Beginners and families want a small drone that takes pictures and video, flies in the living room or the garden, and then goes into a bag. We need a folding camera quadcopter, sold cheaply as a toy; after safety, cost matters most. We expect to sell 200,000 a year.

The owner opens and folds it by hand, with the propellers on. It holds its height by itself, sends video to a phone and shows its front with two lamps. The camera's view is set once, before a flight. A fresh battery goes in without tools, and the empty one charges outside the craft from the 5 V micro-USB leads that people already have. It will be flown in calm, dry weather, will hit furniture, and will be grabbed by its ends. Owners replace broken propellers themselves.

The maker is a toy factory that moulds plastic. Its moulds can take at most two side slides each. Assembly is by hand, with screwdrivers and small presses.

| Target | Value |
|---|---|
| Mass, ready to fly | 120 g at most |
| Open, over the propellers | 330 × 330 mm at most |
| Folded, propellers on | 200 × 175 × 65 mm at most |
| Supply | 3.7 V nominal |
| Power in a hover | 12 W |
| Flight time in a hover | 9 minutes |
| Lift on a full battery | at least 1.4 times the weight |
| Charging time | 2 hours at most |
| Camera view | level to at least 50° down |
| Hand push at any rotor, craft open | 10 N in any direction, no lasting harm |
| Caught propeller | all motors off within 0.5 s |

## Design

**Twelve watts decide the rotors**

At 120 g each rotor carries 0.29 N in a hover. The ideal power is T^1.5/√(2ρA). Four 60 mm propellers, a size that a small motor can turn directly, need 7.7 W before any loss. That asks for 65 % efficiency from motor and blades together, which small brushed motors don't reach. Four 135 mm propellers need 3.4 W, so I take those. With rotors 163 mm apart across and 154 mm along, the craft spans 298 × 289 mm and neighbouring tips pass 18 mm apart at the closest.

For cost I choose a brushed coreless motor, 8.5 × 20 mm: 46,000 rpm idle, 4.5 mN·m stalled, 1.56 mN·m rated. At 5,500 rpm the propeller takes about 6.7 mN·m, more than the stall torque, so the motor needs a gear. Nine teeth on 55 at module 0.4 give 6.1 to 1 and 12.8 mm between centres. At 5,500 rpm the motor gives 4.5 × (1 − 33,600/46,000) = 1.2 mN·m, or 6.7 at the rotor with 90 % through the mesh; its rating there is 8.6. I estimate 0.54 N of lift per rotor at that speed. A wheel of 66 teeth would settle near 5,070 rpm and lose 15 % of the lift.

The pinion is PA6 and the wheel acetal. The wheel is pressed on a headed, hardened steel shaft of 2.47 mm in two bronze bushes, 16.4 mm between centres. Lift passes from the shaft's head through the wheel's hub and a steel washer into the lower bush. A push from above passes through an aluminium spacer into the upper one. A 10 N sideways push at the hub's top acts 21.3 mm above that bush: 213 N·mm on 1.48 mm³ is 144 MPa, little for hardened steel. The propellers are polypropylene, which bends before it breaks. They slip on a 2 mm square, and one screw holds each.

**Where the arms fold**

A hinge in the body's flank, say 25 mm from the middle and 45 mm from mid-length, lies 65 mm from its rotor. Two such arms on one side, with hinges 90 mm apart, can't lie end to end. One pair would have to fold above the other, which adds a pod's height of nearly 20 mm and breaks the 65 mm limit. I therefore carry the hinges outward on fixed stubs of the body, 48 mm from the middle. The moving arm is then 38.5 mm long and swings 132° inward. All four pods lie at one height, with about 10 mm between the ends of front and rear ones. Folded blades lie parallel at 45°, in lanes 28 mm apart.

Each arm's eye sits between two jaws, one on each body shell. Posts of both shells meet inside it, and a screw draws them together without pinching the arm. One rotor's reaction reaches 25 mN·m when stalled and can act in the folding direction. A plastic catch under constant load would creep, so a 0.3 mm stainless spring leaf clicks into one of two notches. I estimate that it holds 37 mN·m without friction and about 90 with it. The notches are mirrored, so one arm moulding serves all four corners. A harder push in the folding direction just folds the arm. Past open, 10 N makes 385 N·mm at the hinge, which a solid corner of the stub takes, with webs into both jaws.

**Body, battery and camera**

At 200,000 a year the plastic pieces are injection moulded, in ABS for body, arms and camera and in polypropylene for the battery case, whose latch must flex. The body splits at 18 mm and 29 mm above the floor into hull, upper shell and canopy. Everything in the hull opens up or down, so its mould needs no slides. The arm needs one, for the slot in its pod. The upper shell needs two for its lamp pockets, and the battery tray two for its snap windows. Walls are mostly 0.8 to 1.2 mm.

Nine minutes at 12 W take 1.8 Wh. A 650 mAh cell holds 2.4 Wh and measures 25 × 42 × 8 mm. I put it in a case that slides in from the tail and plugs itself in. A fixed cell would be lighter but couldn't be swapped. The case carries its own 0.5 A charger, with the socket in its side, so it can only be charged outside the craft. Ribs on its lid stop it from entering upside down.

The camera turns on two pegs in slots of the hull. Rubber rings, squeezed by a quarter between camera and cheeks, hold the angle. A servo would cost mass and money for something that is set once per flight.

**Current and leads**

Four motors at 1.6 A and the video board at 0.2 A make 6.6 A at full throttle. The cell's protection is set at 12 A, the battery connector carries 15 A, and the flight board has a 10 A fuse. The board reads each motor's current and cuts all four when one draws more than 3 A for 0.2 s. A barometer inside a foam ring senses height.

Motor leads run inside the arm, up through a keyhole beside the hinge post, round the post and along a ridge of the stub. Folding feeds about 5 mm of lead into that ridge. The motor, lamp, supply and video leads join the flight board through keyed plugs.

**Putting it together**

Each arm is built first: bushes, motor with pinion, shaft with wheel and washer, then the cover with two screws. Camera, video board and battery plug go into the hull. The lamps, canopy and flight board go on the upper shell, which then lies on its back. Each arm drops on its post and its leaf holds it there. The leads are plugged in, and six screws close the hull. Spacers, propellers and battery come last. For service the same six screws open the body, and the supply and video leads are long enough to hold the hull 80 mm away.

**Against the brief**

- Mass: missed. Body 52, battery 23, arms 44, rotors 16 and camera 2 make about 137 g. Most of the excess is in body and arms. Before release they must lose 17 g plus the guards' weight; how, without weakening the hinges, has to be worked out, and the whole craft weighed.
- Open size: met with bare propellers, 298 × 289 mm.
- Folded size: met only without guards, about 179 × 155 × 56 mm, with the blades laid parallel. The owner must turn them clear first.
- Supply: met, one 3.7 V cell.
- Hover power: to be tested, and likely missed at 137 g. The ideal is 4.2 W, but at 4,350 rpm I estimate 4 × 1.0 A × 2.8 V = 11.2 W for the motors. Video board, controller and lamps add 1.1 W, which makes 12.3 W. The mass must come down first, with the guards counted in.
- Flight time: to be tested; at 12.3 W it takes 77 % of the cell's nominal energy.
- Lift: to be tested. 4 × 0.54 N over 1.34 N is 1.6 on a full cell. I estimate 1.25 at 3.5 V, where the controller lands the craft. That is a small reserve.
- Charging: to be tested, about 90 minutes.
- Camera: 0 to 60° between stops, met. The rings' grip is to be tested.
- 10 N push: to be tested. Past open, I estimate that the stop and the arm's eye begin to yield at about 11 N, so the margin is thin. Both must be made thicker. A push at the hub's top also twists the arm, with 10 N × 36.6 mm = 366 N·mm; what that does to eye and jaws has to be worked out.
- Hitting furniture and grabs by the ends: not shown. The blows on arms, hinges and nose and the pull on the battery's latch have to be worked out, then tried in crashes and drops.
- Caught propeller: set to 0.2 s, to be tested.
- Blades: missed. They are bare, with tips that reach 39 m/s near children's hands and faces, and the cut-off acts only after a hit. Before release each propeller needs a guard, tested with a probe finger; its size and mass, its folding and the leverage of a push on its rim have to be worked out. The model doesn't have these guards yet, and its body and arms are still the heavy ones.
- Height hold and video: to be tested. The two lamps are fitted.
- Folding and battery change without tools: met, but folding must be checked again once the guards are designed. A propeller needs a screwdriver.
- Dry weather: the pods are open to the air for cooling, so grit and water can get in. It is a dry-weather craft only.
- Slides: met, never more than two.
- Cost: not costed. Pieces, moulds and assembly must be priced before release.

design.py (build123d, millimetres) builds the pieces and their assembly, and ends with product, the parts list, where each made piece names the folder of its shop programs. Its other words: bodies: what moves as one, the first standing still; joins: how the copies of a body hold; joints: a tree, each at 0 in the pose drawn; stops: copies that meet at the end of a range; couples: gears, screws, belts and cables; followers: pushed along until they touch; cables: drawn only; order: each copy with the way it comes from, and how far; show: about six seconds of the product at work; bends: pressed aside as the other moves; limbs: a latch, tab or flap that bends as part of its piece; yearly: how many are made in a year; spec: the ratings, loads, sizes and flows of such a product; drives: what moves each axis; tools: tool points with their payload; balances: it walks, flies, swims or balances. Part 1 of 3:

FILE: design.py
"""Folding camera quadcopter. The nose points to -y; the origin lies on the floor under the middle of the four rotors."""

import functools
from math import acos, atan2, copysign, cos, degrees, hypot, pi, radians, sin, sqrt, tan

from build123d import *


# ---------------------------------------------------------------- mouldings in general
WALL = 1.0
DRAFT = 1.0
BORE_DRAFT = 0.6  # on ribs, bosses and in bores
SEAM_Z = 18  # hull to upper shell
DECK_Z = 29  # upper shell to canopy

# ---------------------------------------------------------------- axes
PIVOT_X, PIVOT_Y = 48, 57.5
ARM_ANGLE = 30  # open, from the cross axis
ARM_LENGTH = 38.5  # fold axis to rotor
FOLD = 132
CORNERS = {"front left": (1, -1), "front right": (-1, -1), "rear left": (1, 1), "rear right": (-1, 1)}
BLADE_ANGLES = {"front left": 46, "front right": 105, "rear left": 110, "rear right": 43}
CAMERA_Y, CAMERA_Z = -67.3, 11.3
CAMERA_TILT = 60

# ---------------------------------------------------------------- canopy
CROWN = [(66, 31.9), (-5, 36.9), (-81, 30.6)]  # y, z along the top
CANOPY_ROWS = [(69, 16.8, 16), (64.5, 18.8, 17.3), (53, 23.5, 18.4), (26, 23.8, 20), (-1, 23.4, 20.8), (-16, 32.3, 20.7),
               (-42, 31, 20.2), (-68, 29.6, 19.8), (-80.5, 20.8, 19.9), (-85, 20.2, 19.6)]  # y, half width at the edge and at the crease
CANOPY_NOSE, CANOPY_TAIL, CANOPY_BOW = -83, 67, 2.2
CANOPY_LAND, CANOPY_WALL, CANOPY_EDGE_R = 0.7, 0.9, 0.6
BUTTON_Y, BUTTON_R, BUTTON_GAP, BUTTON_NECK, BUTTON_ROOT = 20, 5.2, 0.7, 4.4, 8.8
BUTTON_T, BUTTON_ARM_Z, BUTTON_HINGE_Y, BUTTON_PEG_Y, BUTTON_PAD_L, BUTTON_SWING = 1.1, -1.7, 17.8, 20, 4.4, 1.75
CANOPY_SCREWS = [(s * x, y) for x, y in ((8, -50), (10, 50)) for s in (1, -1)]
CUP_Z = 27.6  # the canopy's bosses stand in cups of the upper shell

# ---------------------------------------------------------------- hull and upper shell: half outlines from nose to tail
TAIL_Y, NOSE_JOINT_Y = 64.5, -61
SIDE_AT_SEAM = [(25.2, NOSE_JOINT_Y), (25.5, -45), (25.5, 0), (24.8, 32), (22.5, 52), (17.5, TAIL_Y)]
SIDE_AT_DECK = [(22.2, NOSE_JOINT_Y), (22.2, -45), (22.2, 0), (22.4, 32), (22, 52), (17.2, 64.2)]
CHIN_AT_SEAM, CHIN_R = (14.3, -70.4), 4.5
BILGE_Z = 4.5
FLANK_WALL, FLANK_Y = 1.2, 46  # the hull is thicker between the stubs and beside camera and battery
RIB_T = 1.3  # hooks and ramps of the battery bay
SIDE_AT_BILGE = [(13, -69.9), (21, -57), (24.8, -44), (25.1, 0), (24.4, 32), (22, 51.6), (17.2, 64.2)]
SIDE_AT_BELLY = [(10, -54), (17.5, -50), (23.4, -42), (24.2, 0), (23.5, 31), (21, 51), (16.4, 63.4)]
NOSE_AT_SEAM = [(0, -74), (20.3, -73.6), (27, -68.3), (28.4, -60.5), (21, -56.5)]
NOSE_AT_DECK = [(0, -81.6), (19.8, -79.8), (26.4, -71.2), (29, -66), (21, -58.5)]
EYE_AT, EYE_ANGLE, EYE_DEPTH, EYE_BACK = (24.2, -71.5), -45, 5.2, 1.4
EYE_WINDOW = [(-2.6, 19.1), (6.8, 19.1), (7.5, 21.5), (5.6, 27.9), (-6.4, 27.9)]  # along the cheek, z
EYE_FRAME, EYE_STEP = 0.6, 0.5  # the sunk frame round each eye
LAMP_AT, LAMP_COLLAR_D, LAMP_COLLAR_H = (3, 23.6), 5.2, 1.2
NOSE_WELL = [(SEAM_Z + WALL, -73.4, (14.7, -73.1)), (DECK_Z + 1, -81, (19.7, -79.2))]  # z, y of the front, corner beside the eye
DECK_WINDOWS = [(12, 2, 45), (13.5, -43, -5), (11, 54.5, 61), (18.5, -31, -22.5), (18.5, -13.5, -5), (18.5, 13.5, 22.5), (3.5, -54.5, -45.5)]  # half width, from y, to y: clear of the stubs' roots
BODY_SCREWS = [(s * 18, -18) for s in (1, -1)]
VENTS = [(-5.5, 5.5, (-46, -26)), (-15, 15, range(-41, -30, 5)), (-12, 12, (-21,)), (-9, 9, range(-2, 14, 5)), (-12, 12, range(18, 44, 5)),
         *[(s * 17, s * 22, (-7, -2, *range(18, 34, 5))) for s in (1, -1)]]  # from x, to x and ys of the slots under video board and cell, and beside the bay
VENT_W = 3
SCREW_SEAT_Z, SPIGOT_Z = 16, 17
BOSS_D, WELL_D, HEAD_ROOM_D = 3.8, 5.7, 3.6  # for the 1.7 screws
PILOT_D, CLEAR_D = 1.3, 1.9
SMALL_BOSS_D, SMALL_PILOT_D, SMALL_CLEAR_D = 3.2, 1.1, 1.6  # for the 1.4 screws

# ---------------------------------------------------------------- stubs: x runs out along the arm from the fold axis, +y is the side that it folds to
STUB = [(-36, 8.1), (3, 7), (5.5, 5.4)]  # x, half width
STUB_LOW_Z, STUB_HIGH_Z, STUB_BEVEL = 13, 25.2, 1.1
RIDGE = [(-36, 6.3, 2.9, 28.95), (2.2, 4.4, 2.3, 28.4), (5, 4.1, 3.6, 25.3)]  # x, half width of foot and top, z of top
JAW_LOW_Z, JAW_HIGH_Z, WINDOW_X, WINDOW_Z = 15.15, 23.55, -16.5, 14.9
FOOT_AT_STUB = [(-36, 7.9), (-23, 7.5), (-19, 1.5)]
FOOT_AT_BILGE = [(-36, 7.7), (-23.3, 7.3), (-21.6, 1.5)]
FOOT_AT_FLOOR = [(-36, 6.8), (-25.4, 6.4), (-23.8, 1.3)]
POST_D, POST_Z, PIVOT_PLAY, PIVOT_SEAT_Z = 4.6, 17.2, 0.2, 14.5  # the posts of both shells meet in the arm's eye, and a screw draws them together
STOP_LOW_X, STOP_HIGH_X, STOP_WEB = 2, 0.5, (-2, -2.5)  # where the open stop begins in the hull and in the upper shell, and the inner corner of its webs
KEYHOLE_X, KEYHOLE_W = 4.2, 3.4  # the motor's plug passes here before the arm goes on its post
LEAD_GROOVE = [(JAW_HIGH_Z - 0.5, 3.85), (24.4, 3.75), (25.5, 3.05)]  # z, outer radius of the leads' way round the post
DETENT_ANGLE = 180 + FOLD / 2  # the two notches lie mirrored, so that one arm serves all four corners
NOTCH_DEPTH, NOTCH_RAMP, NOTCH_LEAD = 0.85, 52, 1  # by its lead, the ramp presses the arm on its stop
LEAF_T, LEAF_H, LEAF_Z, LEAF_BEND_R, LEAF_PEG_D, LEAF_TAIL, LEAF_FREE = 0.3, 7, 16, 1.2, 3, 0.4, 7  # free, its knee is bent so many degrees more
LEAF_BENDS = [(0.6, 2 * NOTCH_RAMP, LEAF_BEND_R), (0.4, -NOTCH_RAMP - 4, LEAF_BEND_R), (8, -5, LEAF_BEND_R), (5.3, -270, LEAF_PEG_D / 2)]  # flat before it, angle, inner radius: nose, neck, knee and eye

# ---------------------------------------------------------------- arm and pod
BEAM_W, BEAM_LOW_Z, BEAM_HIGH_Z, ARM_WALL = 9, 15.2, 23.4, 1.0
POD_R, POD_END_X, POD_END_W, POD_WALL = 13.1, 20.4, 14.8, 0.95
POD_LOW_Z, POD_TOP_Z, POD_RIM_Z, COVER_T = 9, 26.8, 27.5, 1.0
COLLAR_X, COLLAR_W, COLLAR_Z = 19, 12, 24.3
BLEND = [(BEAM_LOW_Z, 16.2, 4.4, 5.8), (22.8, 16.4, 4.3, 5.6), (24.2, 19, 4.3, 4.6)]  # from beam to collar: z, x where it starts, half widths there and at the collar
GUARD_SLOT_Z, GUARD_SLOT_ANGLE = (18.8, 22), 114
SPOKES, SPOKE_Z = 8, 31.5
SHAFT_BOSS_D, SHAFT_BOSS_Z = 5.8, (15.3, 34.5)
TOWER_D, TOWER_Z, TOWER_WINDOW_Z, TOWER_WINDOW_W = 11.2, 38.6, 31.6, 3
TOWER_WINDOWS = (33, 99, 261, 327)
CRUSH_RIBS, CRUSH = (0, 66, 129, 180, 231, 294), 0.09
LEAD_START, LEAD_ANGLE, LEAD_SPAN = (0.4, 0.5), 155, 4.85  # each motor lead arches from the rear cap into a groove of the tower
CHANNEL = [(KEYHOLE_X - 0.2, 2), (4.5, 2), (7.5, 2.7), (19.6, 2.7), (21, 3.4), (22.4, 3.4)]  # x, half width: its walls bear a hand's push on the pod
COVER_SCREWS = (16.8, ARM_LENGTH + 13.2)  # x
EAR_Z, EAR_D, LUG_Z, TAIL_BOSS_Z = 10.2, 3.6, 14.6, 9.9
COVER_VENTS, COVER_VENT_R, COVER_VENT_D = 6, 7.1, 5.7

# ---------------------------------------------------------------- rotor drive
MODULE, PINION_TEETH, WHEEL_TEETH, SHIFT, BACKLASH, DEDENDUM = 0.4, 9, 55, 0.45, 0.12, 1.4
MOTOR_X = ARM_LENGTH - MODULE * (PINION_TEETH + WHEEL_TEETH) / 2
MOTOR_D, MOTOR_L, MOTOR_SHAFT_D, MOTOR_SHAFT_L, MOTOR_Z = 8.5, 20, 1, 5, 14.9  # coreless motor 8520
PINION_Z, PINION_W = 10.2, 4
WHEEL_Z, WHEEL_HUB_L, WHEEL_HUB_D, WHEEL_RIM_Z, WHEEL_W = 10.4, 4.6, 4.8, 1.2, 2
WHEEL_RIM_R, WHEEL_HOLE_R, WHEEL_HOLE_D = MODULE * WHEEL_TEETH / 2 - 1.9, 5.9, 4.8
SHAFT_D, SHAFT_TOP_Z, SHAFT_HEAD_D, SHAFT_HEAD_H, END_PLAY = 2.47, 47.5, 4, 0.8, 0.3
SHAFT_SEAT_D, SHAFT_SEAT_L = 2.7, 4.2  # as headed, and knurled for the wheel; the rest is ground
SQUARE_AF, SQUARE_L, HUB_PLAY = 2, 5.5, 0.06  # the propeller slips on by hand, and the square drives it
SHAFT_THREAD, SHAFT_PITCH, SHAFT_THREAD_L, SHAFT_DRILL_L = 1.4, 0.3, 4.5, 5.2
BUSH_BORE, BUSH_D, BUSH_L, WASHER_T, BUSH_PROUD = 2.5, 3.5, 3, 0.2, 0.1  # miniature sizes, as sold for small motors and fans
BUSH_ZS = (SHAFT_BOSS_Z[0] - BUSH_PROUD, SHAFT_BOSS_Z[1] + BUSH_PROUD - BUSH_L)
BUSH_PRESS = 0.02  # in a straight seat: 0.6 % of strain in the boss
KNURL_PRESS = 0.05  # before the knurl, which rises 0.1 more

# ---------------------------------------------------------------- propeller; its z = 0 is the foot of the hub
PROP_D, HUB_Z, HUB_H, HUB_D = 135, 38.3, 17.6, 5.4
HUB_CAP, HUB_RECESS_D, HUB_FLOAT, HUB_SCREW_L = (13, 6.6), 3.8, 0.05, 4  # the screw seats on the shaft, which stands that far proud of the recess
SPACER_D, SPACER_WALL, SPACER_L = 3.5, 0.5, HUB_Z - BUSH_ZS[1] - BUSH_L - END_PLAY
BLADE_ROWS = [(0, 4, 14.3, -4, 14.3, 0, 1.3), (4, 4.2, 15.3, -5, 11.4, 0.3, 1.3), (9, 5.5, 16.2, -8.8, 8.8, 0.8, 1.1), (16, 7, 16.4, -12.8, 6.7, 1.3, 0.95),
              (24, 8, 16.1, -13.4, 6.9, 1.5, 0.88), (34, 7.4, 15.8, -11.4, 9.1, 1.3, 0.84), (46, 6.2, 15.5, -9, 11.3, 1, 0.82), (58, 5.3, 15.3, -6.8, 12.8, 0.7, 0.8),
              (69, 4.4, 15, -4.8, 13.7, 0.4, 0.8)]  # radius, y and z of the leading edge, y and z of the trailing edge, camber, thickness
LEADING_EDGE = [(0, 3.8), (6, 4.6), (14, 6.6), (24, 8), (34, 7.4), (48, 6.1), (63, 4.9)]
TRAILING_EDGE = [(63, -5.7), (48, -8.6), (34, -11.4), (21, -13.6), (15.5, -11.2), (9, -6.4), (3.5, -4.1), (0, -3.8)]

# ---------------------------------------------------------------- camera; its origin lies on the tilt axis
CAMERA_W, CAMERA_H, CAMERA_FACE, CAMERA_SPLIT, CAMERA_R, CAMERA_WALL = 19, 12.4, 9.4, 2.6, 2.2, 1.2
LENS_RING_D, SENSOR_W, SENSOR_T, BARREL_L = 7.6, 8.4, 3, 3
PEG_D, PEG_END_X, PEG_PLAY, SILL_Z, FLAT_CABLE_W = 3.1, 11.9, 0.1, 4.4, 8
RING_BORE, RING_CORD, RING_SEAT_H, CHEEK_X = 5, 1, 0.6, 10.25  # the cheeks squeeze the rings by a quarter

# ---------------------------------------------------------------- battery pack
PACK_W, PACK_FRONT_Y, PACK_Z, PACK_H, PACK_WALL, PACK_PLAY = 27.6, -8, 1.1, 10.6, 0.8, 0.2
CELL, CELL_Y = (25, 42, 8), 5.5  # with its protection board; the room ahead of it takes the socket's joints
CELL_PAD, CELL_PAD_R = (16, 24, 1.5), 1  # squeezed by a third; it holds the cell and lets it swell
GRIP_W, GRIP_L, GRIP_T, GRIP_RIBS = 16, 7, 1.2, (2.3, 4.3, 6.3)
LATCH_W, LATCH_T, LATCH_ROOT_Y, LATCH_TIP_Y, LATCH_BARB, LATCH_SWING, LATCH_PLAY = 12, 1.4, 48.7, 60, 0.8, 6, 0.35
HOOK_Y, HOOK_L, HOOK_FLAT, HOOK_RISE, HOOK_REACH = 2, 9, 3, 2.5, 1.6
RAMP_X, RAMP_Y, RAMP_FLAT = 12.4, 52, 3  # two ribs of the upper shell lead the pack down from the mouth's top
KEY_X, KEY_H = 9.5, 2.2  # two ribs stiffen the lid, and stop a pack that is upside down at the ramps
SNAP_YS, SNAP_W, SNAP_Z, SNAP_BARB = (-2.5, 51), 3, 6.5, 0.4
CONNECTOR, CONNECTOR_PITCH, CONTACT_D, CONTACT_L, SOLDER_CUP_L = (9, 4.5, 5), 4, 1.5, 4.5, 2.5
CHARGER, CHARGER_Y, USB_SHELL, USB_MOUTH = (15, 9.6, 0.8), 58.1, (5.6, 7.5, 2.5), (6.9, 1.85)  # the mouth of a micro-USB B receptacle

# ---------------------------------------------------------------- boards
BOARD_W, BOARD_L, BOARD_T, BOARD_Y, BOARD_Z = 36, 44, 0.8, 18, 23.6
BOARD_SCREWS = [(s * 15, y) for y in (-8, 8) for s in (1, -1)]  # from the board's middle
SOCKETS = {"motor": (2, 2.0, 1.1, 5.4, 7.6, 3.4, 1.35), "lamp": (2, 1.25, 0.5, 4.25, 5.5, 3.5, 1.05), "video": (4, 1.25, 0.5, 6.75, 5.5, 3.5, 1.05), "supply": (2, 4.0, 1.6, 8, 7.6, 4.4, 1.35)}
# poles, pitch, hole, width, length, height, pins from the back; all side entry: round-pin power connectors for motors and supply, Molex PicoBlade for the rest
SOCKET_XS = {"motor": 13.6, "lamp": 7, "video": 0, "supply": 0}
SUPPLY_MOUTH_Y, PLUG_GRIP = -4.25, 2  # the supply's socket lies under the board's middle and looks to the tail
SWITCH_W, SWITCH_H, SWITCH_BODY_H, SWITCH_TRAVEL, BUTTON_PLAY = 6, 7, 3.5, 0.25, 0.3
BAROMETER_AT, AERIAL_AT = (6.9, 11), (-0.6, 19.2)
FOAM_D, FOAM_WINDOW_D, FOAM_T, FOAM_SQUEEZE = 10, 4, 3, 0.9  # a ring round the barometer, which is 2 x 2.5 x 0.95
VIDEO_BOARD, VIDEO_Y, VIDEO_Z = (22, 24, 0.8), -37, 4.8
VIDEO_SCREWS = [(8.5, 9.5), (-8.5, -9.5)]


# ================================================================ shapes that the pieces are built from
def lean(height, draft=DRAFT):
    return abs(height) * tan(radians(draft))


def inset(points, by):
    """An anticlockwise outline, moved inward."""
    moved = []
    for before, here, after in zip([points[-1], *points[:-1]], points, [*points[1:], points[0]]):
        a, b = (Vector(*here) - Vector(*before)).normalized(), (Vector(*after) - Vector(*here)).normalized()
        k = by / (1 + a.dot(b))
        moved.append((here[0] - k * (a.Y + b.Y), here[1] + k * (a.X + b.X)))
    return moved


def about_y(half):
    """The whole outline from its +x half, given with y rising."""
    return [*half, *[(-x, y) for x, y in reversed(half) if x]]


def about_x(half):
    """The whole outline from its +y half, given with x rising."""
    return [*[(x, -y) for x, y in half], *reversed(half)]


def oblong(x0, x1, y0, y1):
    (x0, x1), (y0, y1) = sorted((x0, x1)), sorted((y0, y1))
    return [(x0, y0), (x1, y0), (x1, y1), (x0, y1)]


def wire_at(points, z, radius=0, count=None):
    """With a count, only so many corners are rounded, the foremost first."""
    wire = Wire.make_polygon([(x, y, z) for x, y in points])
    return Face(wire).fillet_2d(radius, wire.vertices().sort_by(Axis.Y)[:count]).outer_wire() if radius else wire


def stack(*levels):
    """A faceted solid through outlines (z, points), (z, points, corner radius) or (z, points, corner radius, count)."""
    return Solid.make_loft([wire_at(points, z, *radius) for z, points, *radius in sorted(levels, key=lambda level: level[0])], ruled=True)


def prism(points, z0, z1, draft=BORE_DRAFT, radius=0):
    """An outline drawn from z0 to z1, narrowing by its draft."""
    by = lean(z1 - z0, draft)
    return stack((z0, points, radius), (z1, inset(points, by), radius and radius - by))


def peg(at, d, z0, z1, draft=BORE_DRAFT):
    """A round boss or core pin of diameter d at z0, narrowing towards z1."""
    plane = Plane((*at, z0), x_dir=(1, 0, 0), z_dir=(0, 0, 1 if z1 > z0 else -1))
    return Solid.make_cone(d / 2, d / 2 - lean(z1 - z0, draft), abs(z1 - z0), plane) if draft else Solid.make_cylinder(d / 2, abs(z1 - z0), plane)


def pointed(at, d, z0, z1, point=0.3, draft=0):
    """A peg whose end has a lead-in; with a negative point, a hole whose mouth at z1 has one."""
    way = 1 if z1 > z0 else -1
    r = d / 2 - lean(z1 - z0, draft)
    profile = [(0, 0, z0), (d / 2, 0, z0), (r, 0, z1 - way * abs(point)), (r - point, 0, z1), (0, 0, z1)]
    return Solid.revolve(Face(Wire.make_polygon(profile)), 360, Axis.Z).moved(Location((*at, 0)))


def polar(r, angle):
    return r * cos(radians(angle)), r * sin(radians(angle))


def arm_angle(sx, sy):
    return sy * ARM_ANGLE if sx > 0 else 180 - sy * ARM_ANGLE


def arm_place(sx, sy):
    return Location((sx * PIVOT_X, sy * PIVOT_Y, 0), (0, 0, arm_angle(sx, sy)))


def at_stubs(*solids):
    """Copies on all four stubs, each with its +y towards the middle of the body."""
    return [(s if sx * sy < 0 else s.mirror(Plane.XZ)).moved(arm_place(sx, sy)) for sx, sy in CORNERS.values() for s in solids]


def both_sides(*solids):
    return [copy for s in solids for copy in (s, s.mirror(Plane.YZ))]


def stub_point(sx, sy, x, y, z):
    return tuple((arm_place(sx, sy) * Location((x, -sx * sy * y, z))).position)


def leaf_arcs():
    """Each bend of the detent leaf as its centre, the heading into it, its angle and its middle radius. The nose lies in the notch, on -y."""
    heading, r = 180 - NOTCH_RAMP, LEAF_BEND_R + LEAF_T / 2
    at = Vector(0, NOTCH_DEPTH - BEAM_W / 2 - LEAF_NOSE_R) + Vector(polar(r, heading - 90)) - Vector(polar(LEAF_BENDS[0][0], heading))
    arcs = []
    for flat, angle, inner in LEAF_BENDS:
        r, side = inner + LEAF_T / 2, copysign(90, angle)
        centre = at + Vector(polar(flat, heading)) + Vector(polar(r, heading + side))
        arcs.append((centre, heading, angle, r))
        heading += angle
        at = centre - Vector(polar(r, heading + side))
    return arcs


LEAF_NOSE_R = LEAF_BEND_R + LEAF_T
LEAF_FRAME = Location((0, 0, 0), (0, 0, DETENT_ANGLE - 270))
LEAF_PEG = tuple((LEAF_FRAME * Location(leaf_arcs()[-1][0])).position)[:2]
BOARD_SCREW_PLACES = [(x, BOARD_Y + y) for x, y in BOARD_SCREWS]


# ================================================================ canopy
def crown_circle():
    arc = Edge.make_three_point_arc(*[(0, y, z) for y, z in CROWN])
    return arc.arc_center.Y, arc.arc_center.Z, arc.radius


def crown_z(y):
    cy, cz, r = crown_circle()
    return cz + sqrt(r * r - (y - cy) ** 2)


@functools.cache
def canopy_body(wall=0):
    """The canopy's skin, or with a wall the room under it."""
    sections, foot = [], DECK_Z + CANOPY_LAND
    for y, edge, crease in CANOPY_ROWS:
        run, rise = edge - crease, max(crown_z(y) - foot, 0.3)
        facet = lambda z: (edge - run * (z - foot) / rise - wall * hypot(run, rise) / rise, z)
        half = [facet(DECK_Z - 0.3), facet(foot + rise + 0.4 - wall)] if wall else [(edge + 0.02, DECK_Z), facet(foot), facet(foot + rise + 0.4)]
        sections.append(Wire.make_polygon([(x, y, z) for x, z in about_y(half)]))
    cy, cz, r = crown_circle()
    nose, tail = CANOPY_NOSE + 3.5 * wall, CANOPY_TAIL - 1.1 * wall
    with BuildPart() as body:
        add(Solid.make_loft(sections, ruled=True))
        with BuildSketch(Plane.YZ):
            with BuildLine():
                arch = ThreePointArc(*[(cy + (r - wall) * sin(a), cz + (r - wall) * cos(a)) for a in (-0.2, 0, 0.2)])
                Line(arch @ 0, arch @ 1)
            make_face()
        extrude(amount=40, both=True, mode=Mode.INTERSECT)
        with BuildSketch(Plane.XY.offset(DECK_Z - 1)):
            with BuildLine():
                front = ThreePointArc((-40, nose + 4 * CANOPY_BOW), (0, nose), (40, nose + 4 * CANOPY_BOW))
                back = ThreePointArc((40, tail - 4 * CANOPY_BOW), (0, tail), (-40, tail - 4 * CANOPY_BOW))
                Line(front @ 1, back @ 0)
                Line(back @ 1, front @ 0)
            make_face()
        extrude(amount=12, taper=2, mode=Mode.INTERSECT)
        if not wall:  # the crown blends into nose and tail
            ends = body.faces().sort_by(Axis.Y)
            fillet([end.edges().sort_by(Axis.Z)[-1] for end in (ends[0], ends[-1])], CANOPY_EDGE_R)
    return body.part


def button_place():
    """On the crown, lying along it."""
    slope = degrees(atan2(crown_z(BUTTON_Y + 0.5) - crown_z(BUTTON_Y - 0.5), 1))
    return Location((0, BUTTON_Y, crown_z(BUTTON_Y)), (slope, 0, 0))


def make_canopy():
    with BuildPart() as ribs:  # the skirts close the shoulders down to the upper shell
        add(both_sides(prism(oblong(SIDE_AT_DECK[0][0] - 1.2, SIDE_AT_DECK[0][0] - 0.25, -66, -7), DECK_Z - 1, 38, -BORE_DRAFT)))
    with BuildPart() as canopy:
        add(canopy_body())
        add(canopy_body(CANOPY_WALL).cut(ribs.part), mode=Mode.SUBTRACT)
        add([peg(at, BOSS_D, CUP_Z, crown_z(at[1]) - CANOPY_WALL / 2, -BORE_DRAFT) for at in CANOPY_SCREWS])
        add([pointed(at, PILOT_D, crown_z(at[1]) - CANOPY_WALL - 0.2, CUP_Z, -0.3) for at in CANOPY_SCREWS], mode=Mode.SUBTRACT)
        with BuildSketch(Plane((0, BUTTON_Y, DECK_Z))):  # the button's keyhole
            Circle(BUTTON_R + BUTTON_GAP)
            Rectangle(BUTTON_NECK + 2 * BUTTON_GAP, BUTTON_ROOT + 0.05, align=(Align.CENTER, Align.MIN))
        extrude(amount=10, mode=Mode.SUBTRACT)
        add(pointed(tuple((button_place() * Location((0, BUTTON_PEG_Y, -2))).position)[:2], 1.8, crown_z(BUTTON_Y + BUTTON_PEG_Y) - 0.5, crown_z(BUTTON_Y + BUTTON_PEG_Y) - 3))
    return canopy.part


def make_power_button():
    """Its face is z = 0. The neck runs on under the canopy as its spring, to a pad that is cemented on a peg."""
    low, end = BUTTON_ARM_Z - BUTTON_T, BUTTON_HINGE_Y + BUTTON_PAD_L
    pad_z = lambda y: -CANOPY_WALL - y * y / (2 * crown_circle()[2]) - 0.02
    reach = crown_z(BUTTON_Y) - (BOARD_Z + BOARD_T + SWITCH_H + BUTTON_PLAY)
    with BuildPart() as button:
        with BuildSketch():
            Circle(BUTTON_R)
        extrude(amount=-BUTTON_T)
        with BuildSketch(Plane.YZ):
            Polygon((0, 0), (0, -BUTTON_T), (BUTTON_ROOT - BUTTON_T, -BUTTON_T), (BUTTON_ROOT - BUTTON_T, low), (end, low), (end, pad_z(end)), (BUTTON_HINGE_Y, pad_z(BUTTON_HINGE_Y)),
                    (BUTTON_HINGE_Y, BUTTON_ARM_Z), (BUTTON_ROOT, BUTTON_ARM_Z), (BUTTON_ROOT, 0), align=None)
        extrude(amount=BUTTON_NECK / 2, both=True)
        add(peg((0, BUTTON_PEG_Y), 2, 0, -4, 0), mode=Mode.SUBTRACT)
        add(pointed((0, 0), 1.8, -BUTTON_T, -reach, 0.3, DRAFT))  # presses the switch
        with BuildSketch():  # the finger's mark
            Circle(3.9)
            Circle(3.3, mode=Mode.SUBTRACT)
            Rectangle(3.6, 5, align=(Align.CENTER, Align.MAX), mode=Mode.SUBTRACT)
            with Locations((0, -2)):
                Rectangle(0.6, 4)
        extrude(amount=-0.2, mode=Mode.SUBTRACT)
    return button.part


# ================================================================ stubs
def stub_outline(wall=0):
    return inset(about_x(STUB), wall)


STOP_Y = -BEAM_W / 2 - 0.02


def stub_window(z0, z1):
    """The opening between the jaws."""
    return prism([(2.5, STOP_Y), (9, STOP_Y), (9, 10), (WINDOW_X, 10), (WINDOW_X, 5), (0, 0)], z0, z1, 0)


def open_stop(start_x, root_z, jaw_z):
    """One shell's half of the solid corner against which the open arm lies, and the web that ties its root into the jaw."""
    outline = lambda x, y: [(x, -6.5), (3, -6.5), (5, -5.2), (5, y), (x, y)]
    return prism(outline(start_x, STOP_Y), root_z, SEAM_Z, 0), prism(outline(*STOP_WEB), root_z, jaw_z, 0)


def knee_place():
    """On the back of the leaf's knee, with +y through the leaf."""
    centre, heading, angle, r = leaf_arcs()[2]
    middle = heading + angle / 2
    return LEAF_FRAME * Location(centre + Vector(polar(r + LEAF_T / 2, middle + 90)), (0, 0, middle - 180))


def fulcrum():
    """The rib over which the detent leaf bends; its foot is a ramp, which loads the leaf as it is pushed in."""
    levels = ((LEAF_Z + 0.1, 0.5, -3, -0.6), (LEAF_Z + 1.3, 0.52, -5, -0.04), (SEAM_Z + 1.2, 0.55, -9, -0.02), (DECK_Z, 0.66, -9.2, 0.08))
    return stack(*[(z, oblong(-w, w, back, front)) for z, w, back, front in levels]).moved(knee_place())


def folded_stop():
    """A curved wall round the leaf's eye, against which the folded arm lies."""
    r = Vector(LEAF_PEG).dot(Vector(polar(1, FOLD + 90))) - BEAM_W / 2 - 0.05
    wall = peg((0, 0), 2 * r, SEAM_Z, STUB_LOW_Z + WALL / 2, -BORE_DRAFT).cut(peg((0, 0), LEAF_PEG_D + 1.4, STUB_LOW_Z, SEAM_Z + 1, -BORE_DRAFT))
    return wall.intersect(prism([(0, 0), polar(8, -40), polar(8, 15), polar(8, 60)], STUB_LOW_Z, SEAM_Z + 1)).solid().moved(Location((*LEAF_PEG, 0)))


def lead_groove():
    """The way of the motor leads, from the arm's keyhole round the post into the ridge."""
    return stack(*[(z, [(0, 0), *[polar(r, a) for a in (-30, 0, 25, 50, 75)], (-6, r * sin(radians(75))), (-6, 0.9 + lean(z - JAW_HIGH_Z)), (-1, 0.9 + lean(z - JAW_HIGH_Z))]) for z, r in LEAD_GROOVE])


def ridge(wall=0):
    rows = [(-36, *RIDGE[0][1:]), (RIDGE[1][0] - 0.4 * wall, *RIDGE[1][1:]), (RIDGE[2][0] - 1.5 * wall, *RIDGE[2][1:])]
    sections = []
    for x, foot, top, z in rows:
        low, high = STUB_HIGH_Z - 0.4 - 1.2 * wall, z - wall * (z > STUB_HIGH_Z + 1) - 0.4 * wall * (z <= STUB_HIGH_Z + 1)
        sections.append(Wire.make_polygon([(x, y, h) for y, h in about_y([(foot + 0.2 - 0.6 * wall, low), (top - 0.6 * wall, high)])]))
    return Solid.make_loft(sections, ruled=True)


# ================================================================ upper shell
def deck_body(wall=0):
    """The upper shell's skin without the nose, or with a wall the rooms in it."""
    past = 0.5 * bool(wall)
    low, high = [[(x, y + (wall and -wall) * (y == NOSE_JOINT_Y)) for x, y in half] for half in (SIDE_AT_SEAM, SIDE_AT_DECK)]
    high = [(b[0] + (a[0] - b[0]) * wall / (DECK_Z - SEAM_Z), b[1]) for a, b in zip(low, high)]
    trunk = stack((SEAM_Z - past, inset(about_y(low), 0.9 * wall)), (DECK_Z - wall, inset(about_y(high), 1.05 * wall)))
    bevel = [(x, y - STUB_BEVEL + 0.5) for x, y in STUB]
    shoulder = [(STUB_HIGH_Z - STUB_BEVEL - 0.4 * wall, stub_outline(wall + 0.1)), (STUB_HIGH_Z - wall, inset(about_x(bevel), 0.6 + 0.4 * wall))]
    return [trunk, *at_stubs(stack((SEAM_Z - past, stub_outline(wall)), *shoulder), ridge(wall))]


def nose_block(by=0):
    return stack((SEAM_Z, inset(about_y(NOSE_AT_SEAM), by)), (DECK_Z, inset(about_y(NOSE_AT_DECK), by)))


def eye_plane(depth):
    """Square to the +x lamp, so far behind the cheek; its z points outward and its y up."""
    out = polar(1, EYE_ANGLE)
    return Plane((EYE_AT[0] - depth * out[0], EYE_AT[1] - depth * out[1], 0), x_dir=(-out[1], out[0], 0), z_dir=(*out, 0))


def eye_pocket(reach=12):
    """The pocket and lamp hole of the +x eye, which a slide forms."""
    place = eye_plane(EYE_DEPTH).location
    pocket = prism(inset(EYE_WINDOW, EYE_FRAME), 0, reach, -2, 1.2).cut(peg(LAMP_AT, LAMP_COLLAR_D, -0.5, LAMP_COLLAR_H, 5)).fuse(peg(LAMP_AT, 3.1, LAMP_COLLAR_H + 0.5, -EYE_BACK - 0.3, 0))
    frame = prism(EYE_WINDOW, 0, reach, -2, 1.2 + EYE_FRAME).moved(place).cut(nose_block(EYE_STEP))
    return pocket.moved(place).fuse(frame)


def nose_well():
    """The room behind the nose, open under the canopy."""
    levels = []
    for z, front, wing in NOSE_WELL:
        taper = (z - LAMP_AT[1]) * tan(radians(BORE_DRAFT))
        back = eye_plane(EYE_DEPTH + EYE_BACK - taper)
        notch, corner = [tuple(back.from_local_coords((along, 0)))[:2] for along in (2 * taper - 7.6, 5.7 + taper)]
        levels.append((z, about_y([(0, front), wing, notch, corner, (corner[0] - 3.8, -57.5 + lean(z - SEAM_Z, 3))])))
    return stack(*levels)


def stub_fittings():
    """The upper jaw with its post, and the leaf's peg, with the rib that it seats on, and fulcrum; all run up into the ridge."""
    x, y = LEAF_PEG
    jaw = prism(oblong(-4.1, 4.8, -4.3, 4.3), DECK_Z, JAW_HIGH_Z, DRAFT)
    post = pointed((0, 0), POST_D + 2 * lean(DECK_Z - POST_Z, BORE_DRAFT), DECK_Z, POST_Z, 0.3, BORE_DRAFT)
    leaf_peg = pointed(LEAF_PEG, LEAF_PEG_D + 2 * lean(DECK_Z - LEAF_Z - LEAF_H, BORE_DRAFT), DECK_Z, STUB_LOW_Z + WALL + 0.3, 0.4, BORE_DRAFT)
    seat = prism(oblong(x - 2.4, x + 2.4, y - 0.6, y + 0.6), DECK_Z, LEAF_Z + LEAF_H + 0.1)
    within = ridge(WALL / 2).fuse(prism(stub_outline(0.6), STUB_LOW_Z, STUB_HIGH_Z - WALL * 0.7, 0))
    return [[piece for solid in solids for piece in solid.intersect(within).solids()] for solids in ([jaw, fulcrum(), seat], [post, leaf_peg])]


def pack_ramps():
    """They lead the pack from the mouth's top down on to the floor, and hold its tail there."""
    low, end = PACK_TOP_Z + PACK_PLAY, CAP_Y - 0.3
    with BuildPart() as ramp:
        with BuildSketch(Plane.YZ):
            Polygon((RAMP_Y - 1, low), (RAMP_Y + RAMP_FLAT, low), (end, SEAM_Z + 0.1), (TAIL_Y, SEAM_Z + 0.1), (TAIL_Y, DECK_Z), (RAMP_Y - 1, DECK_Z), align=None)
        extrude(amount=BAY_X)
        add(prism(oblong(RAMP_X - RIB_T / 2, RAMP_X + RIB_T / 2, RAMP_Y, TAIL_Y - 0.45), DECK_Z - WALL / 2, low - 1), mode=Mode.INTERSECT)
    return both_sides(ramp.part)


FOAM_AT, FOAM_TOP_Z = (BAROMETER_AT[0], BOARD_Y + BAROMETER_AT[1]), BOARD_Z + BOARD_T + FOAM_T - FOAM_SQUEEZE


def foam_cup(wall=0):
    """It presses on the barometer's foam and closes its window; with a wall, the hollow in it."""
    return peg(FOAM_AT, FOAM_WINDOW_D + 3 - 2 * wall, FOAM_TOP_Z + wall, DECK_Z - WALL / 2 + wall, -5)


def make_upper_shell():
    under_deck = DECK_Z - WALL / 2
    with BuildPart() as shell:
        add([*deck_body(), nose_block()])
        add(deck_body(WALL), mode=Mode.SUBTRACT)
        add(nose_well(), mode=Mode.SUBTRACT)
        add(both_sides(eye_pocket()), mode=Mode.SUBTRACT)
        add(at_stubs(stub_window(SEAM_Z - 1, JAW_HIGH_Z)), mode=Mode.SUBTRACT)
        # each arm's jaw and post, with the leads' way round it
        ribs, posts = stub_fittings()
        add(at_stubs(*ribs, *open_stop(STOP_HIGH_X, STUB_HIGH_Z - WALL * 0.7, JAW_HIGH_Z)))
        add(at_stubs(lead_groove()), mode=Mode.SUBTRACT)
        add(at_stubs(*posts))
        add(at_stubs(pointed((0, 0), PILOT_D - 0.15, RIDGE[1][3] - 1.4, POST_Z, -0.25, -BORE_DRAFT)), mode=Mode.SUBTRACT)
        # bosses for the hull's and the board's screws, cups for the canopy's
        add([pointed(at, BOSS_D + 0.2, under_deck, SPIGOT_Z, 0.3, BORE_DRAFT) for at in BODY_SCREWS])
        add([pointed(at, PILOT_D - 0.1, SCREW_SEAT_Z + 6.6, SPIGOT_Z, -0.25, -DRAFT) for at in BODY_SCREWS], mode=Mode.SUBTRACT)
        add([peg(at, BOSS_D, BOARD_Z + BOARD_T, under_deck, -BORE_DRAFT) for at in BOARD_SCREW_PLACES])
        gussets = [prism(oblong(x, 2 * x, y - 0.65, y + 0.65), under_deck, BOARD_Z + BOARD_T + 0.2, DRAFT) for x, y in BOARD_SCREW_PLACES]  # they take a finger's push on the button to the side walls
        add([piece for gusset in gussets for piece in gusset.intersect(deck_body(WALL / 2)[0]).solids()])
        add([pointed(at, PILOT_D, DECK_Z + 1, BOARD_Z + BOARD_T, -0.3) for at in BOARD_SCREW_PLACES], mode=Mode.SUBTRACT)
        add([peg(at, BOSS_D + 2.2, under_deck, CUP_Z - WALL) for at in CANOPY_SCREWS])
        add([s for at in CANOPY_SCREWS for s in (pointed(at, BOSS_D + 0.2, CUP_Z, DECK_Z, -0.3), peg(at, CLEAR_D, CUP_Z - 2, DECK_Z, 0))], mode=Mode.SUBTRACT)
        add([prism(oblong(-w, w, y0, y1), DECK_Z - 2, DECK_Z + 1, 0, min(6, w - 0.5, (y1 - y0) / 2 - 0.5)) for w, y0, y1 in DECK_WINDOWS], mode=Mode.SUBTRACT)
        add([*pack_ramps(), foam_cup(), prism(oblong(FOAM_AT[0] - 4, DECK_WINDOWS[0][0] + 1, FOAM_AT[1] - 4, FOAM_AT[1] + 4), DECK_Z - WALL, DECK_Z, 0, 0.9)])
        add(foam_cup(WALL), mode=Mode.SUBTRACT)
        # tongues keep the camera's pegs down; the pad stops it level
        add(both_sides(prism(oblong(CHEEK_X + 0.2, PEG_END_X, CAMERA_Y - 1.4, CAMERA_Y + 1.4), SEAM_Z + 0.2, CAMERA_Z + PEG_D / 2 + PEG_PLAY)))
        add(prism(oblong(-3, 3, CAMERA_Y - 6, CAMERA_Y - 4.5), SEAM_Z + 0.2, CAMERA_Z + CAMERA_H / 2 - 0.02, 0))
    return shell.part


# ================================================================ hull
def hull_body(wall=0):
    """The hull's skin, or with a wall the rooms in it."""
    top, more = SEAM_Z + 0.5 * bool(wall), (FLANK_WALL / WALL - 1) * wall
    sides = lambda half: inset(about_y([(x - more * (abs(y) < FLANK_Y), y - more * ((y > TAIL_Y - 1) - (y < CAMERA_Y))) for x, y in half]), wall)
    levels = [(top, sides([CHIN_AT_SEAM, *SIDE_AT_SEAM])), (BILGE_Z + 0.8 * wall, sides(SIDE_AT_BILGE)), (wall, inset(about_y(SIDE_AT_BELLY), 0.85 * wall))]
    trunk = stack(*[(*level, CHIN_R - wall, 2) for level in levels])
    under = [(STUB_LOW_Z + wall, stub_outline(wall + 0.1))] if wall else [(STUB_LOW_Z + 0.6, stub_outline(0.08)), (STUB_LOW_Z, stub_outline(0.6))]
    foot = stack((STUB_LOW_Z + 0.8 + 0.5 * wall, inset(about_x(FOOT_AT_STUB), wall)), (BILGE_Z - 1.5 + 0.5 * wall, inset(about_x(FOOT_AT_BILGE), wall)), (wall, inset(about_x(FOOT_AT_FLOOR), 0.7 * wall)))
    return [trunk, *at_stubs(stack((top, stub_outline(wall)), *under), foot)]


PACK_TOP_Z = PACK_Z + PACK_H
BAY_X = PACK_W / 2 + PACK_PLAY
SILL_Y = CAMERA_Y + (CAMERA_H / 2 - (CAMERA_Z - SILL_Z) * cos(radians(CAMERA_TILT))) / sin(radians(CAMERA_TILT))
CONNECTOR_Z = PACK_Z + PACK_WALL + 1
PLUG_FACE_Y = PACK_FRONT_Y - 1.4


def camera_pocket():
    """Its mouth leads the friction rings in."""
    return stack(*[(z, oblong(-CHEEK_X - by, CHEEK_X + by, -80, SILL_Y)) for z, by in ((0, -0.12), (SEAM_Z - 1, 0.06), (SEAM_Z + 1, 0.6))])


def battery_mouth():
    return prism(oblong(-BAY_X, BAY_X, TAIL_Y - 4, TAIL_Y + 2), WALL, SEAM_Z + 1, -BORE_DRAFT)


def over_hooks(lift=0):
    """All that lies above the underside of the battery hooks, which rises towards the tail as a lead-in."""
    low, knee, end = PACK_TOP_Z + PACK_PLAY + lift, HOOK_Y + HOOK_FLAT, HOOK_Y + HOOK_L + 1
    with BuildPart() as room:
        with BuildSketch(Plane.YZ):
            Polygon((HOOK_Y - 1, low), (knee, low), (end, low + HOOK_RISE * (end - knee) / (HOOK_L - HOOK_FLAT)), (end, DECK_Z), (HOOK_Y - 1, DECK_Z), align=None)
        extrude(amount=PACK_W, both=True)
    return room.part


def hook_windows():
    """The openings in the floor through which the mould forms the battery hooks."""
    return both_sides(prism(oblong(BAY_X - HOOK_REACH - 1, BAY_X, HOOK_Y - 0.2, HOOK_Y + HOOK_L + 0.2), SEAM_Z - 2, -1, -BORE_DRAFT).cut(over_hooks()))


def screw_wells():
    return [*[peg(at, HEAD_ROOM_D, SCREW_SEAT_Z, -1, -BORE_DRAFT) for at in BODY_SCREWS], *at_stubs(peg((0, 0), HEAD_ROOM_D, PIVOT_SEAT_Z, STUB_LOW_Z - 1, -BORE_DRAFT))]


def make_hull():
    floor = WALL / 2
    plug_x, plug_back = CONNECTOR[0] / 2 + 0.05, PLUG_FACE_Y - CONNECTOR[1]
    with BuildPart() as fittings:
        add([peg(at, WELL_D, SEAM_Z, -1, -BORE_DRAFT) for at in BODY_SCREWS])
        add(both_sides(prism(oblong(CHEEK_X + 0.05, CHEEK_X + 1.7, CHIN_AT_SEAM[1], CAMERA_Y + 4), SEAM_Z, 1, -BORE_DRAFT)))
        add(prism(oblong(-CHEEK_X - 0.5, CHEEK_X + 0.5, SILL_Y - 1, SILL_Y + 1.2), SILL_Z, 1, 0))
    with BuildPart() as hull:
        add(hull_body())
        add(hull_body(WALL), mode=Mode.SUBTRACT)
        add(fittings.part.intersect(hull_body(WALL / 2)[0]))
        # lower jaws: each has the short post for the pivot's screw, both stops, a socket for the leaf's peg and a rib under the leaf
        add(at_stubs(stub_window(WINDOW_Z, SEAM_Z + 1)), mode=Mode.SUBTRACT)
        add(at_stubs(peg((0, 0), BEAM_W + 0.3, STUB_LOW_Z + floor, JAW_LOW_Z, 2), pointed((0, 0), POST_D, JAW_LOW_Z, POST_Z, 0.4), *open_stop(STOP_LOW_X, STUB_LOW_Z + floor, WINDOW_Z)))
        add(at_stubs(folded_stop(), peg(LEAF_PEG, LEAF_PEG_D + 2.2, STUB_LOW_Z + floor, LEAF_Z - 0.1, 2), prism(oblong(-0.6, 0.6, -4, 1.5), STUB_LOW_Z + floor, LEAF_Z - 0.1, DRAFT).moved(knee_place())))
        add(at_stubs(pointed(LEAF_PEG, LEAF_PEG_D - 0.05, STUB_LOW_Z + WALL, LEAF_Z - 0.1, -0.2, -BORE_DRAFT), peg((0, 0), CLEAR_D, STUB_LOW_Z, SEAM_Z, 0)), mode=Mode.SUBTRACT)
        add(screw_wells(), mode=Mode.SUBTRACT)
        add([s for at in BODY_SCREWS for s in (peg(at, BOSS_D + 0.1, SPIGOT_Z, SEAM_Z + 1, 0), peg(at, CLEAR_D, SCREW_SEAT_Z - 1, SEAM_Z, 0))], mode=Mode.SUBTRACT)
        # camera pocket, with slots for the pegs
        add(camera_pocket(), mode=Mode.SUBTRACT)
        with BuildSketch(Plane.YZ):
            with Locations((CAMERA_Y, CAMERA_Z)):
                Circle(PEG_D / 2 + PEG_PLAY)
                Polygon(*about_y([(PEG_D / 2 + PEG_PLAY, 0), (PEG_D / 2 + PEG_PLAY + 0.1, 8)]), align=None)
        extrude(amount=PEG_END_X + 0.4, both=True, mode=Mode.SUBTRACT)
        # battery bay: mouth, rails, hooks, latch window and the connector's seat
        add(battery_mouth(), mode=Mode.SUBTRACT)
        add(both_sides(prism(oblong(BAY_X, BAY_X + WALL, HOOK_Y + HOOK_L + 2, TAIL_Y - 5), floor, 3)))
        leg = prism(oblong(BAY_X - 0.2, BAY_X + 1.5, HOOK_Y - 0.1, HOOK_Y + HOOK_L + 0.1), floor, SEAM_Z)
        hook = prism(oblong(BAY_X - HOOK_REACH, BAY_X + 0.5, HOOK_Y + 0.15, HOOK_Y + HOOK_L - 0.15), PACK_TOP_Z, SEAM_Z).intersect(over_hooks()).solid()
        add(both_sides(leg.fuse(hook).cut(over_hooks(RIB_T))))
        add(hook_windows(), mode=Mode.SUBTRACT)
        add(prism(oblong(-LATCH_W / 2 - 2, LATCH_W / 2 + 2, LATCH_ROOT_Y + 3, LATCH_TIP_Y + LATCH_PLAY), -1, 2, 0, 1.5), mode=Mode.SUBTRACT)
        add(prism(oblong(-plug_x - 1.4, plug_x + 1.4, plug_back - 1.4, PACK_FRONT_Y), floor, CONNECTOR_Z + CONNECTOR[2]))
        add(prism(oblong(-plug_x + 0.05, plug_x - 0.05, plug_back, PLUG_FACE_Y), CONNECTOR_Z, SEAM_Z, -BORE_DRAFT), mode=Mode.SUBTRACT)
        add(prism(oblong(-plug_x + 1.2, plug_x - 1.2, plug_back - 2, PACK_FRONT_Y + 1), WALL, SEAM_Z, -BORE_DRAFT), mode=Mode.SUBTRACT)
        add([prism(oblong(x0, x1, y - VENT_W / 2, y + VENT_W / 2), -1, 2, 0, 1) for x0, x1, ys in VENTS for y in ys], mode=Mode.SUBTRACT)
        # bosses of the video board
        add([peg((x, VIDEO_Y + y), SMALL_BOSS_D, VIDEO_Z, floor, -DRAFT) for x, y in VIDEO_SCREWS])
        add([pointed((x, VIDEO_Y + y), SMALL_PILOT_D, WALL, VIDEO_Z, -0.25) for x, y in VIDEO_SCREWS], mode=Mode.SUBTRACT)
    return hull.part


# ================================================================ arm
def pod_wire(z, by=0):
    """The pod's outline, moved inward."""
    dx, dy = POD_END_X - ARM_LENGTH, POD_END_W / 2
    side = atan2(dy, dx) - acos(POD_R / hypot(dx, dy))
    r, x = POD_R - by, POD_END_X + by
    corner = (r - (x - ARM_LENGTH) * cos(side)) / sin(side)
    tx, ty = ARM_LENGTH + r * cos(side), r * sin(side)
    flanks = Wire.make_polygon([(tx, ty, z), (x, corner, z), (x, -corner, z), (tx, -ty, z)], close=False)
    face = Face(Wire([*flanks.edges(), Edge.make_three_point_arc((tx, -ty, z), (ARM_LENGTH + r, 0, z), (tx, ty, z))]))
    return face.fillet_2d(1.7 - by, face.vertices().group_by(Axis.X)[0]).outer_wire()


def pod(z0, z1, by0, by1):
    return Solid.make_loft([pod_wire(z0, by0), pod_wire(z1, by1)], ruled=True)


def pod_body(wall=0):
    top = POD_TOP_Z - ARM_WALL if wall else POD_RIM_Z
    return pod(POD_LOW_Z - bool(wall), top, wall, wall + lean(top - POD_LOW_Z, 0.75 if wall else BORE_DRAFT))


def guard_slot(reach=POD_R + 2):
    half = GUARD_SLOT_ANGLE / 2
    fan = [(0, 0), *[polar(reach * 1.2, a) for a in (-half, -half / 2, 0, half / 2, half)]]
    return prism(fan, *GUARD_SLOT_Z, 0).cut(peg((0, 0), 2 * POD_R - 4, 0, TOWER_Z, 0)).moved(Location((ARM_LENGTH, 0, 0)))

def tower_windows():
    slot = prism(oblong(2.7, TOWER_D, -TOWER_WINDOW_W / 2, TOWER_WINDOW_W / 2), TOWER_WINDOW_Z, TOWER_Z + 1, -DRAFT)
    return [slot.moved(Location((MOTOR_X, 0, 0), (0, 0, a))) for a in TOWER_WINDOWS]


def lead_place(side):
    """Its x runs along the arch of a motor lead."""
    return Location((MOTOR_X + LEAD_START[0], side * LEAD_START[1], 0), (0, 0, side * LEAD_ANGLE))


def motor_bore():
    """The seat of the motor, with its straight crush ribs, and the two grooves in which its leads come down from the rear cap."""
    motor, rear, mouth, r = (MOTOR_X, 0), MOTOR_Z + MOTOR_L, BEAM_HIGH_Z - ARM_WALL, (MOTOR_D - CRUSH) / 2
    rib = stack(*[(z, about_x([(x, w), (x + 1, w + 0.6)])) for z, x, w in ((mouth + 0.1, r + 0.4, 0.05), (mouth + 1.7, r, 0.05), (rear, r, 0.19))])
    groove = stack(*[(z, oblong(1, LEAD_SPAN + by, -w, w), 0.4) for z, by, w in ((BEAM_LOW_Z - 1, 0.8, 0.8), (rear + 0.8, 0.55, 0.55), (TOWER_Z - WALL, -1.3, 0.52))])
    return [peg(motor, MOTOR_D + 0.3, rear, mouth - 0.1, -BORE_DRAFT).cut(*[rib.moved(Location((*motor, 0), (0, 0, a))) for a in CRUSH_RIBS]),
            peg(motor, MOTOR_D - 1.2, rear - 1, TOWER_Z - WALL, 10), *[groove.moved(lead_place(side)) for side in (1, -1)]]


def detent_notch():
    """A V on +x, rounded like the leaf's nose."""
    apex = BEAM_W / 2 - NOTCH_DEPTH + LEAF_NOSE_R * (1 - 1 / cos(radians(NOTCH_RAMP)))
    run, spread = polar(6, 90 - NOTCH_RAMP)
    return prism([(apex, 0), (apex + run, -spread), (apex + run, spread)], BEAM_LOW_Z, BEAM_HIGH_Z + 1, -BORE_DRAFT, LEAF_NOSE_R)


def cover_notches():
    """Where the cover's tail and its outer ear leave the pod, and the collar's face under the beam."""
    return [prism(oblong(COLLAR_X - 1.5, POD_END_X + 1.6, -BEAM_W / 2 - 0.02, BEAM_W / 2 + 0.02), BEAM_LOW_Z, POD_LOW_Z - 1, -BORE_DRAFT),
            prism(oblong(COVER_SCREWS[1] - 2, COVER_SCREWS[1] + 20, -EAR_D / 2 - 0.15, EAR_D / 2 + 0.15), POD_LOW_Z - 1, EAR_Z, 0),
            prism(oblong(COLLAR_X - 2, COLLAR_X + 0.1, -COLLAR_W / 2 - 1, COLLAR_W / 2 + 1), BEAM_LOW_Z, POD_LOW_Z - 1, -DRAFT)]


def make_arm():
    half, rotor, motor = BEAM_W / 2, (ARM_LENGTH, 0), (MOTOR_X, 0)
    ceiling, rear = BEAM_HIGH_Z - ARM_WALL, MOTOR_Z + MOTOR_L
    with BuildPart() as beam:
        with BuildSketch(Plane.XY.offset(BEAM_LOW_Z)):
            Circle(half)
            Rectangle(POD_END_X + 0.6, BEAM_W, align=(Align.MIN, Align.CENTER))
        extrude(amount=BEAM_HIGH_Z - BEAM_LOW_Z, taper=BORE_DRAFT)
        fillet(beam.edges().group_by(Axis.Z)[-1].sort_by(Axis.X)[:-1], 0.8)
    with BuildPart() as tower:
        add(peg(motor, TOWER_D, POD_TOP_Z - 0.5, TOWER_Z))
        fillet(tower.edges().sort_by(Axis.Z)[-1], 2.7)
        add(peg(motor, TOWER_D, POD_TOP_Z - 0.5, COLLAR_Z - 0.5, -BORE_DRAFT).intersect(prism(oblong(0, POD_END_X + 0.8, -TOWER_D, TOWER_D), 0, TOWER_Z, 0)))  # its footing on the collar
        rib = stack(*[(z, oblong(1.5, LEAD_SPAN + by, -w, w), 1.1) for z, by, w in ((COLLAR_Z - 0.5, 1.8, 1.8), (rear + 1.2, 1.62, 1.62), (TOWER_Z - 0.05, -0.5, 1.55))])
        add([rib.moved(lead_place(side)) for side in (1, -1)])
    with BuildPart() as spoke:
        with BuildSketch(Plane.XZ):
            Polygon((1.5, POD_TOP_Z - ARM_WALL), (POD_R - 0.8, POD_TOP_Z - ARM_WALL), (POD_R - 0.8, POD_RIM_Z - 0.5), (1.5, SPOKE_Z), align=None)
        extrude(amount=3, both=True)
        add(prism(about_x([(0, 0.45), (POD_R, 2.1)]), POD_TOP_Z - ARM_WALL, SPOKE_Z + 1, DRAFT), mode=Mode.INTERSECT)
    with BuildPart() as arm:
        add([pod_body(), beam.part, prism(oblong(COLLAR_X, POD_END_X + 0.7, -COLLAR_W / 2, COLLAR_W / 2), POD_LOW_Z, COLLAR_Z, BORE_DRAFT, 0.7)])
        add(stack(*[(z, about_x([(x, w0), (COLLAR_X + 0.4, w1)])) for z, x, w0, w1 in BLEND]))
        add(peg((ARM_LENGTH + 0.6, 0), 2 * POD_R - 0.8, POD_RIM_Z - 1.1, POD_RIM_Z, 0))  # bead round the rim
        add([peg((COVER_SCREWS[1], 0), SMALL_BOSS_D - 0.1, EAR_Z, LUG_Z, 0), prism(oblong(ARM_LENGTH + POD_R - 0.7, ARM_LENGTH + POD_R + 0.25, -0.7, 0.7), EAR_Z, GUARD_SLOT_Z[0])])  # outer lug and its rib
        add([pod_body(POD_WALL), pod(POD_TOP_Z, POD_RIM_Z + 1, 1.3, 1.2)], mode=Mode.SUBTRACT)
        add(prism(oblong(COVER_SCREWS[1] - SMALL_BOSS_D / 2, ARM_LENGTH + POD_R - 0.7, -0.8, 0.8), EAR_Z, POD_TOP_Z - 0.5, -BORE_DRAFT))  # the lug's inner wall
        add(guard_slot(), mode=Mode.SUBTRACT)
        # spoked top, with the shaft's boss through it
        add(peg(rotor, 2 * POD_R - 3.2, POD_TOP_Z - 2, POD_RIM_Z, 0).cut(prism([(ARM_LENGTH, 0), (0, 15.9), (0, -15.9)], 0, TOWER_Z, 0)), mode=Mode.SUBTRACT)
        with Locations(rotor):
            with PolarLocations(0, SPOKES, 180 / SPOKES):
                add(spoke.part)
        add([peg(rotor, SHAFT_BOSS_D, POD_TOP_Z - 0.5, z, DRAFT) for z in SHAFT_BOSS_Z])
        add([peg(rotor, BUSH_BORE + 0.5, POD_TOP_Z - 2, z, -BORE_DRAFT) for z in SHAFT_BOSS_Z], mode=Mode.SUBTRACT)
        add([pointed(rotor, BUSH_D - BUSH_PRESS, floor, mouth, -0.3) for floor, mouth in zip((BUSH_ZS[0] + BUSH_L, BUSH_ZS[1]), SHAFT_BOSS_Z)], mode=Mode.SUBTRACT)
        # motor tower
        add([tower.part, peg(motor, TOWER_D, POD_TOP_Z - 0.5, ceiling), prism(oblong(POD_END_X + 0.6, MOTOR_X - 2.5, -4.9, 4.9), POD_TOP_Z - 0.5, ceiling)])
        add([*motor_bore(), *tower_windows(), peg(motor, 2, rear, TOWER_Z + 1, 0)], mode=Mode.SUBTRACT)
        # wire channel, eye with its keyhole, and detent notches
        add(prism(about_x(CHANNEL), BEAM_LOW_Z, ceiling), mode=Mode.SUBTRACT)
        bore = POST_D + PIVOT_PLAY - 2 * lean(POST_Z - BEAM_LOW_Z, BORE_DRAFT)
        add([pointed((0, 0), bore, BEAM_LOW_Z + 0.3, BEAM_HIGH_Z, -0.3, -BORE_DRAFT), pointed((0, 0), bore, BEAM_LOW_Z + 0.31, BEAM_LOW_Z, -0.3)], mode=Mode.SUBTRACT)
        add(prism(oblong(0, KEYHOLE_X, -KEYHOLE_W / 2, KEYHOLE_W / 2), BEAM_LOW_Z, BEAM_HIGH_Z, -BORE_DRAFT), mode=Mode.SUBTRACT)
        add([detent_notch().rotate(Axis.Z, s * (DETENT_ANGLE + NOTCH_LEAD)) for s in (1, -1)], mode=Mode.SUBTRACT)
        # seats of the cover and its screws
        add(peg((COVER_SCREWS[0], 0), SMALL_BOSS_D, BEAM_LOW_Z + COVER_T, ceiling + 0.5, -BORE_DRAFT))
        add(cover_notches(), mode=Mode.SUBTRACT)
        add([pointed((x, 0), SMALL_PILOT_D - 0.05, floor, mouth, -0.2, -BORE_DRAFT) for x, floor, mouth in zip(COVER_SCREWS, (BEAM_LOW_Z + 5.5, LUG_Z - 0.8), (BEAM_LOW_Z + COVER_T, EAR_Z))], mode=Mode.SUBTRACT)
    return arm.part


def ear_room(top):
    """Under the cover's outer ear, for the screw's head."""
    x = COVER_SCREWS[1]
    return peg((x, 0), 2.9, 0, top, 0).fuse(prism(oblong(x - 0.1, x + 3, -EAR_D / 2 - 0.1, EAR_D / 2 + 0.1), 0, top, 0))


def make_pod_cover():
    """Closes the pod, and with its tail the beam's wire channel."""
    low, inner, outer = POD_LOW_Z - COVER_T, (COVER_SCREWS[0], 0), (COVER_SCREWS[1], 0)
    w, tail_z = BEAM_W / 2 - 0.2, BEAM_LOW_Z + COVER_T
    with BuildPart() as cover:
        add(pod(low, POD_LOW_Z, 0.45, 0.05))
        add([peg(outer, EAR_D, EAR_Z - COVER_T, EAR_Z, 0), prism(oblong(outer[0] - 2.5, outer[0] - 0.1, -EAR_D / 2 - 0.05, EAR_D / 2 + 0.05), low + 0.5, EAR_Z, 0)])
        add(ear_room(EAR_Z - COVER_T), mode=Mode.SUBTRACT)
        add([pointed((ARM_LENGTH, s * (POD_R - POD_WALL - 1)), 1.8, POD_LOW_Z, POD_LOW_Z + 1.5) for s in (1, -1)])  # pilots
        add([peg((MOTOR_X - 1.2, s * 3.4), 1.9, POD_LOW_Z, MOTOR_Z - 0.1, DRAFT) for s in (1, -1)])  # these keep the motor up in its tower
        add(stack((low, oblong(COLLAR_X + 0.3, POD_END_X + 0.05, -w + 0.1, w - 0.1)), (BEAM_LOW_Z - 0.1, oblong(COLLAR_X + 0.15, POD_END_X - 0.1, -w, w))))
        add(prism(oblong(POD_END_X - 0.5, POD_END_X + 1, -w + 0.2, w - 0.2), low, POD_LOW_Z, 0))
        add(prism(about_x([(x + 0.4, y - 0.15) for x, y in CHANNEL[1:4]]), BEAM_LOW_Z - 0.1, tail_z, 0))
        add([peg(inner, EAR_D + 0.3, BEAM_LOW_Z, TAIL_BOSS_Z, DRAFT), prism(oblong(inner[0], COLLAR_X + 0.8, -0.7, 0.7), BEAM_LOW_Z, TAIL_BOSS_Z, DRAFT)])
        add([peg(at, SMALL_CLEAR_D, 0, SEAM_Z, 0) for at in (inner, outer)], mode=Mode.SUBTRACT)
        with Locations((ARM_LENGTH, 0)):  # cooling air leaves here; the middle catches the shaft's head while the propeller is off
            with PolarLocations(COVER_VENT_R, COVER_VENTS, 180 / COVER_VENTS):
                Hole(COVER_VENT_D / 2)
    return cover.part
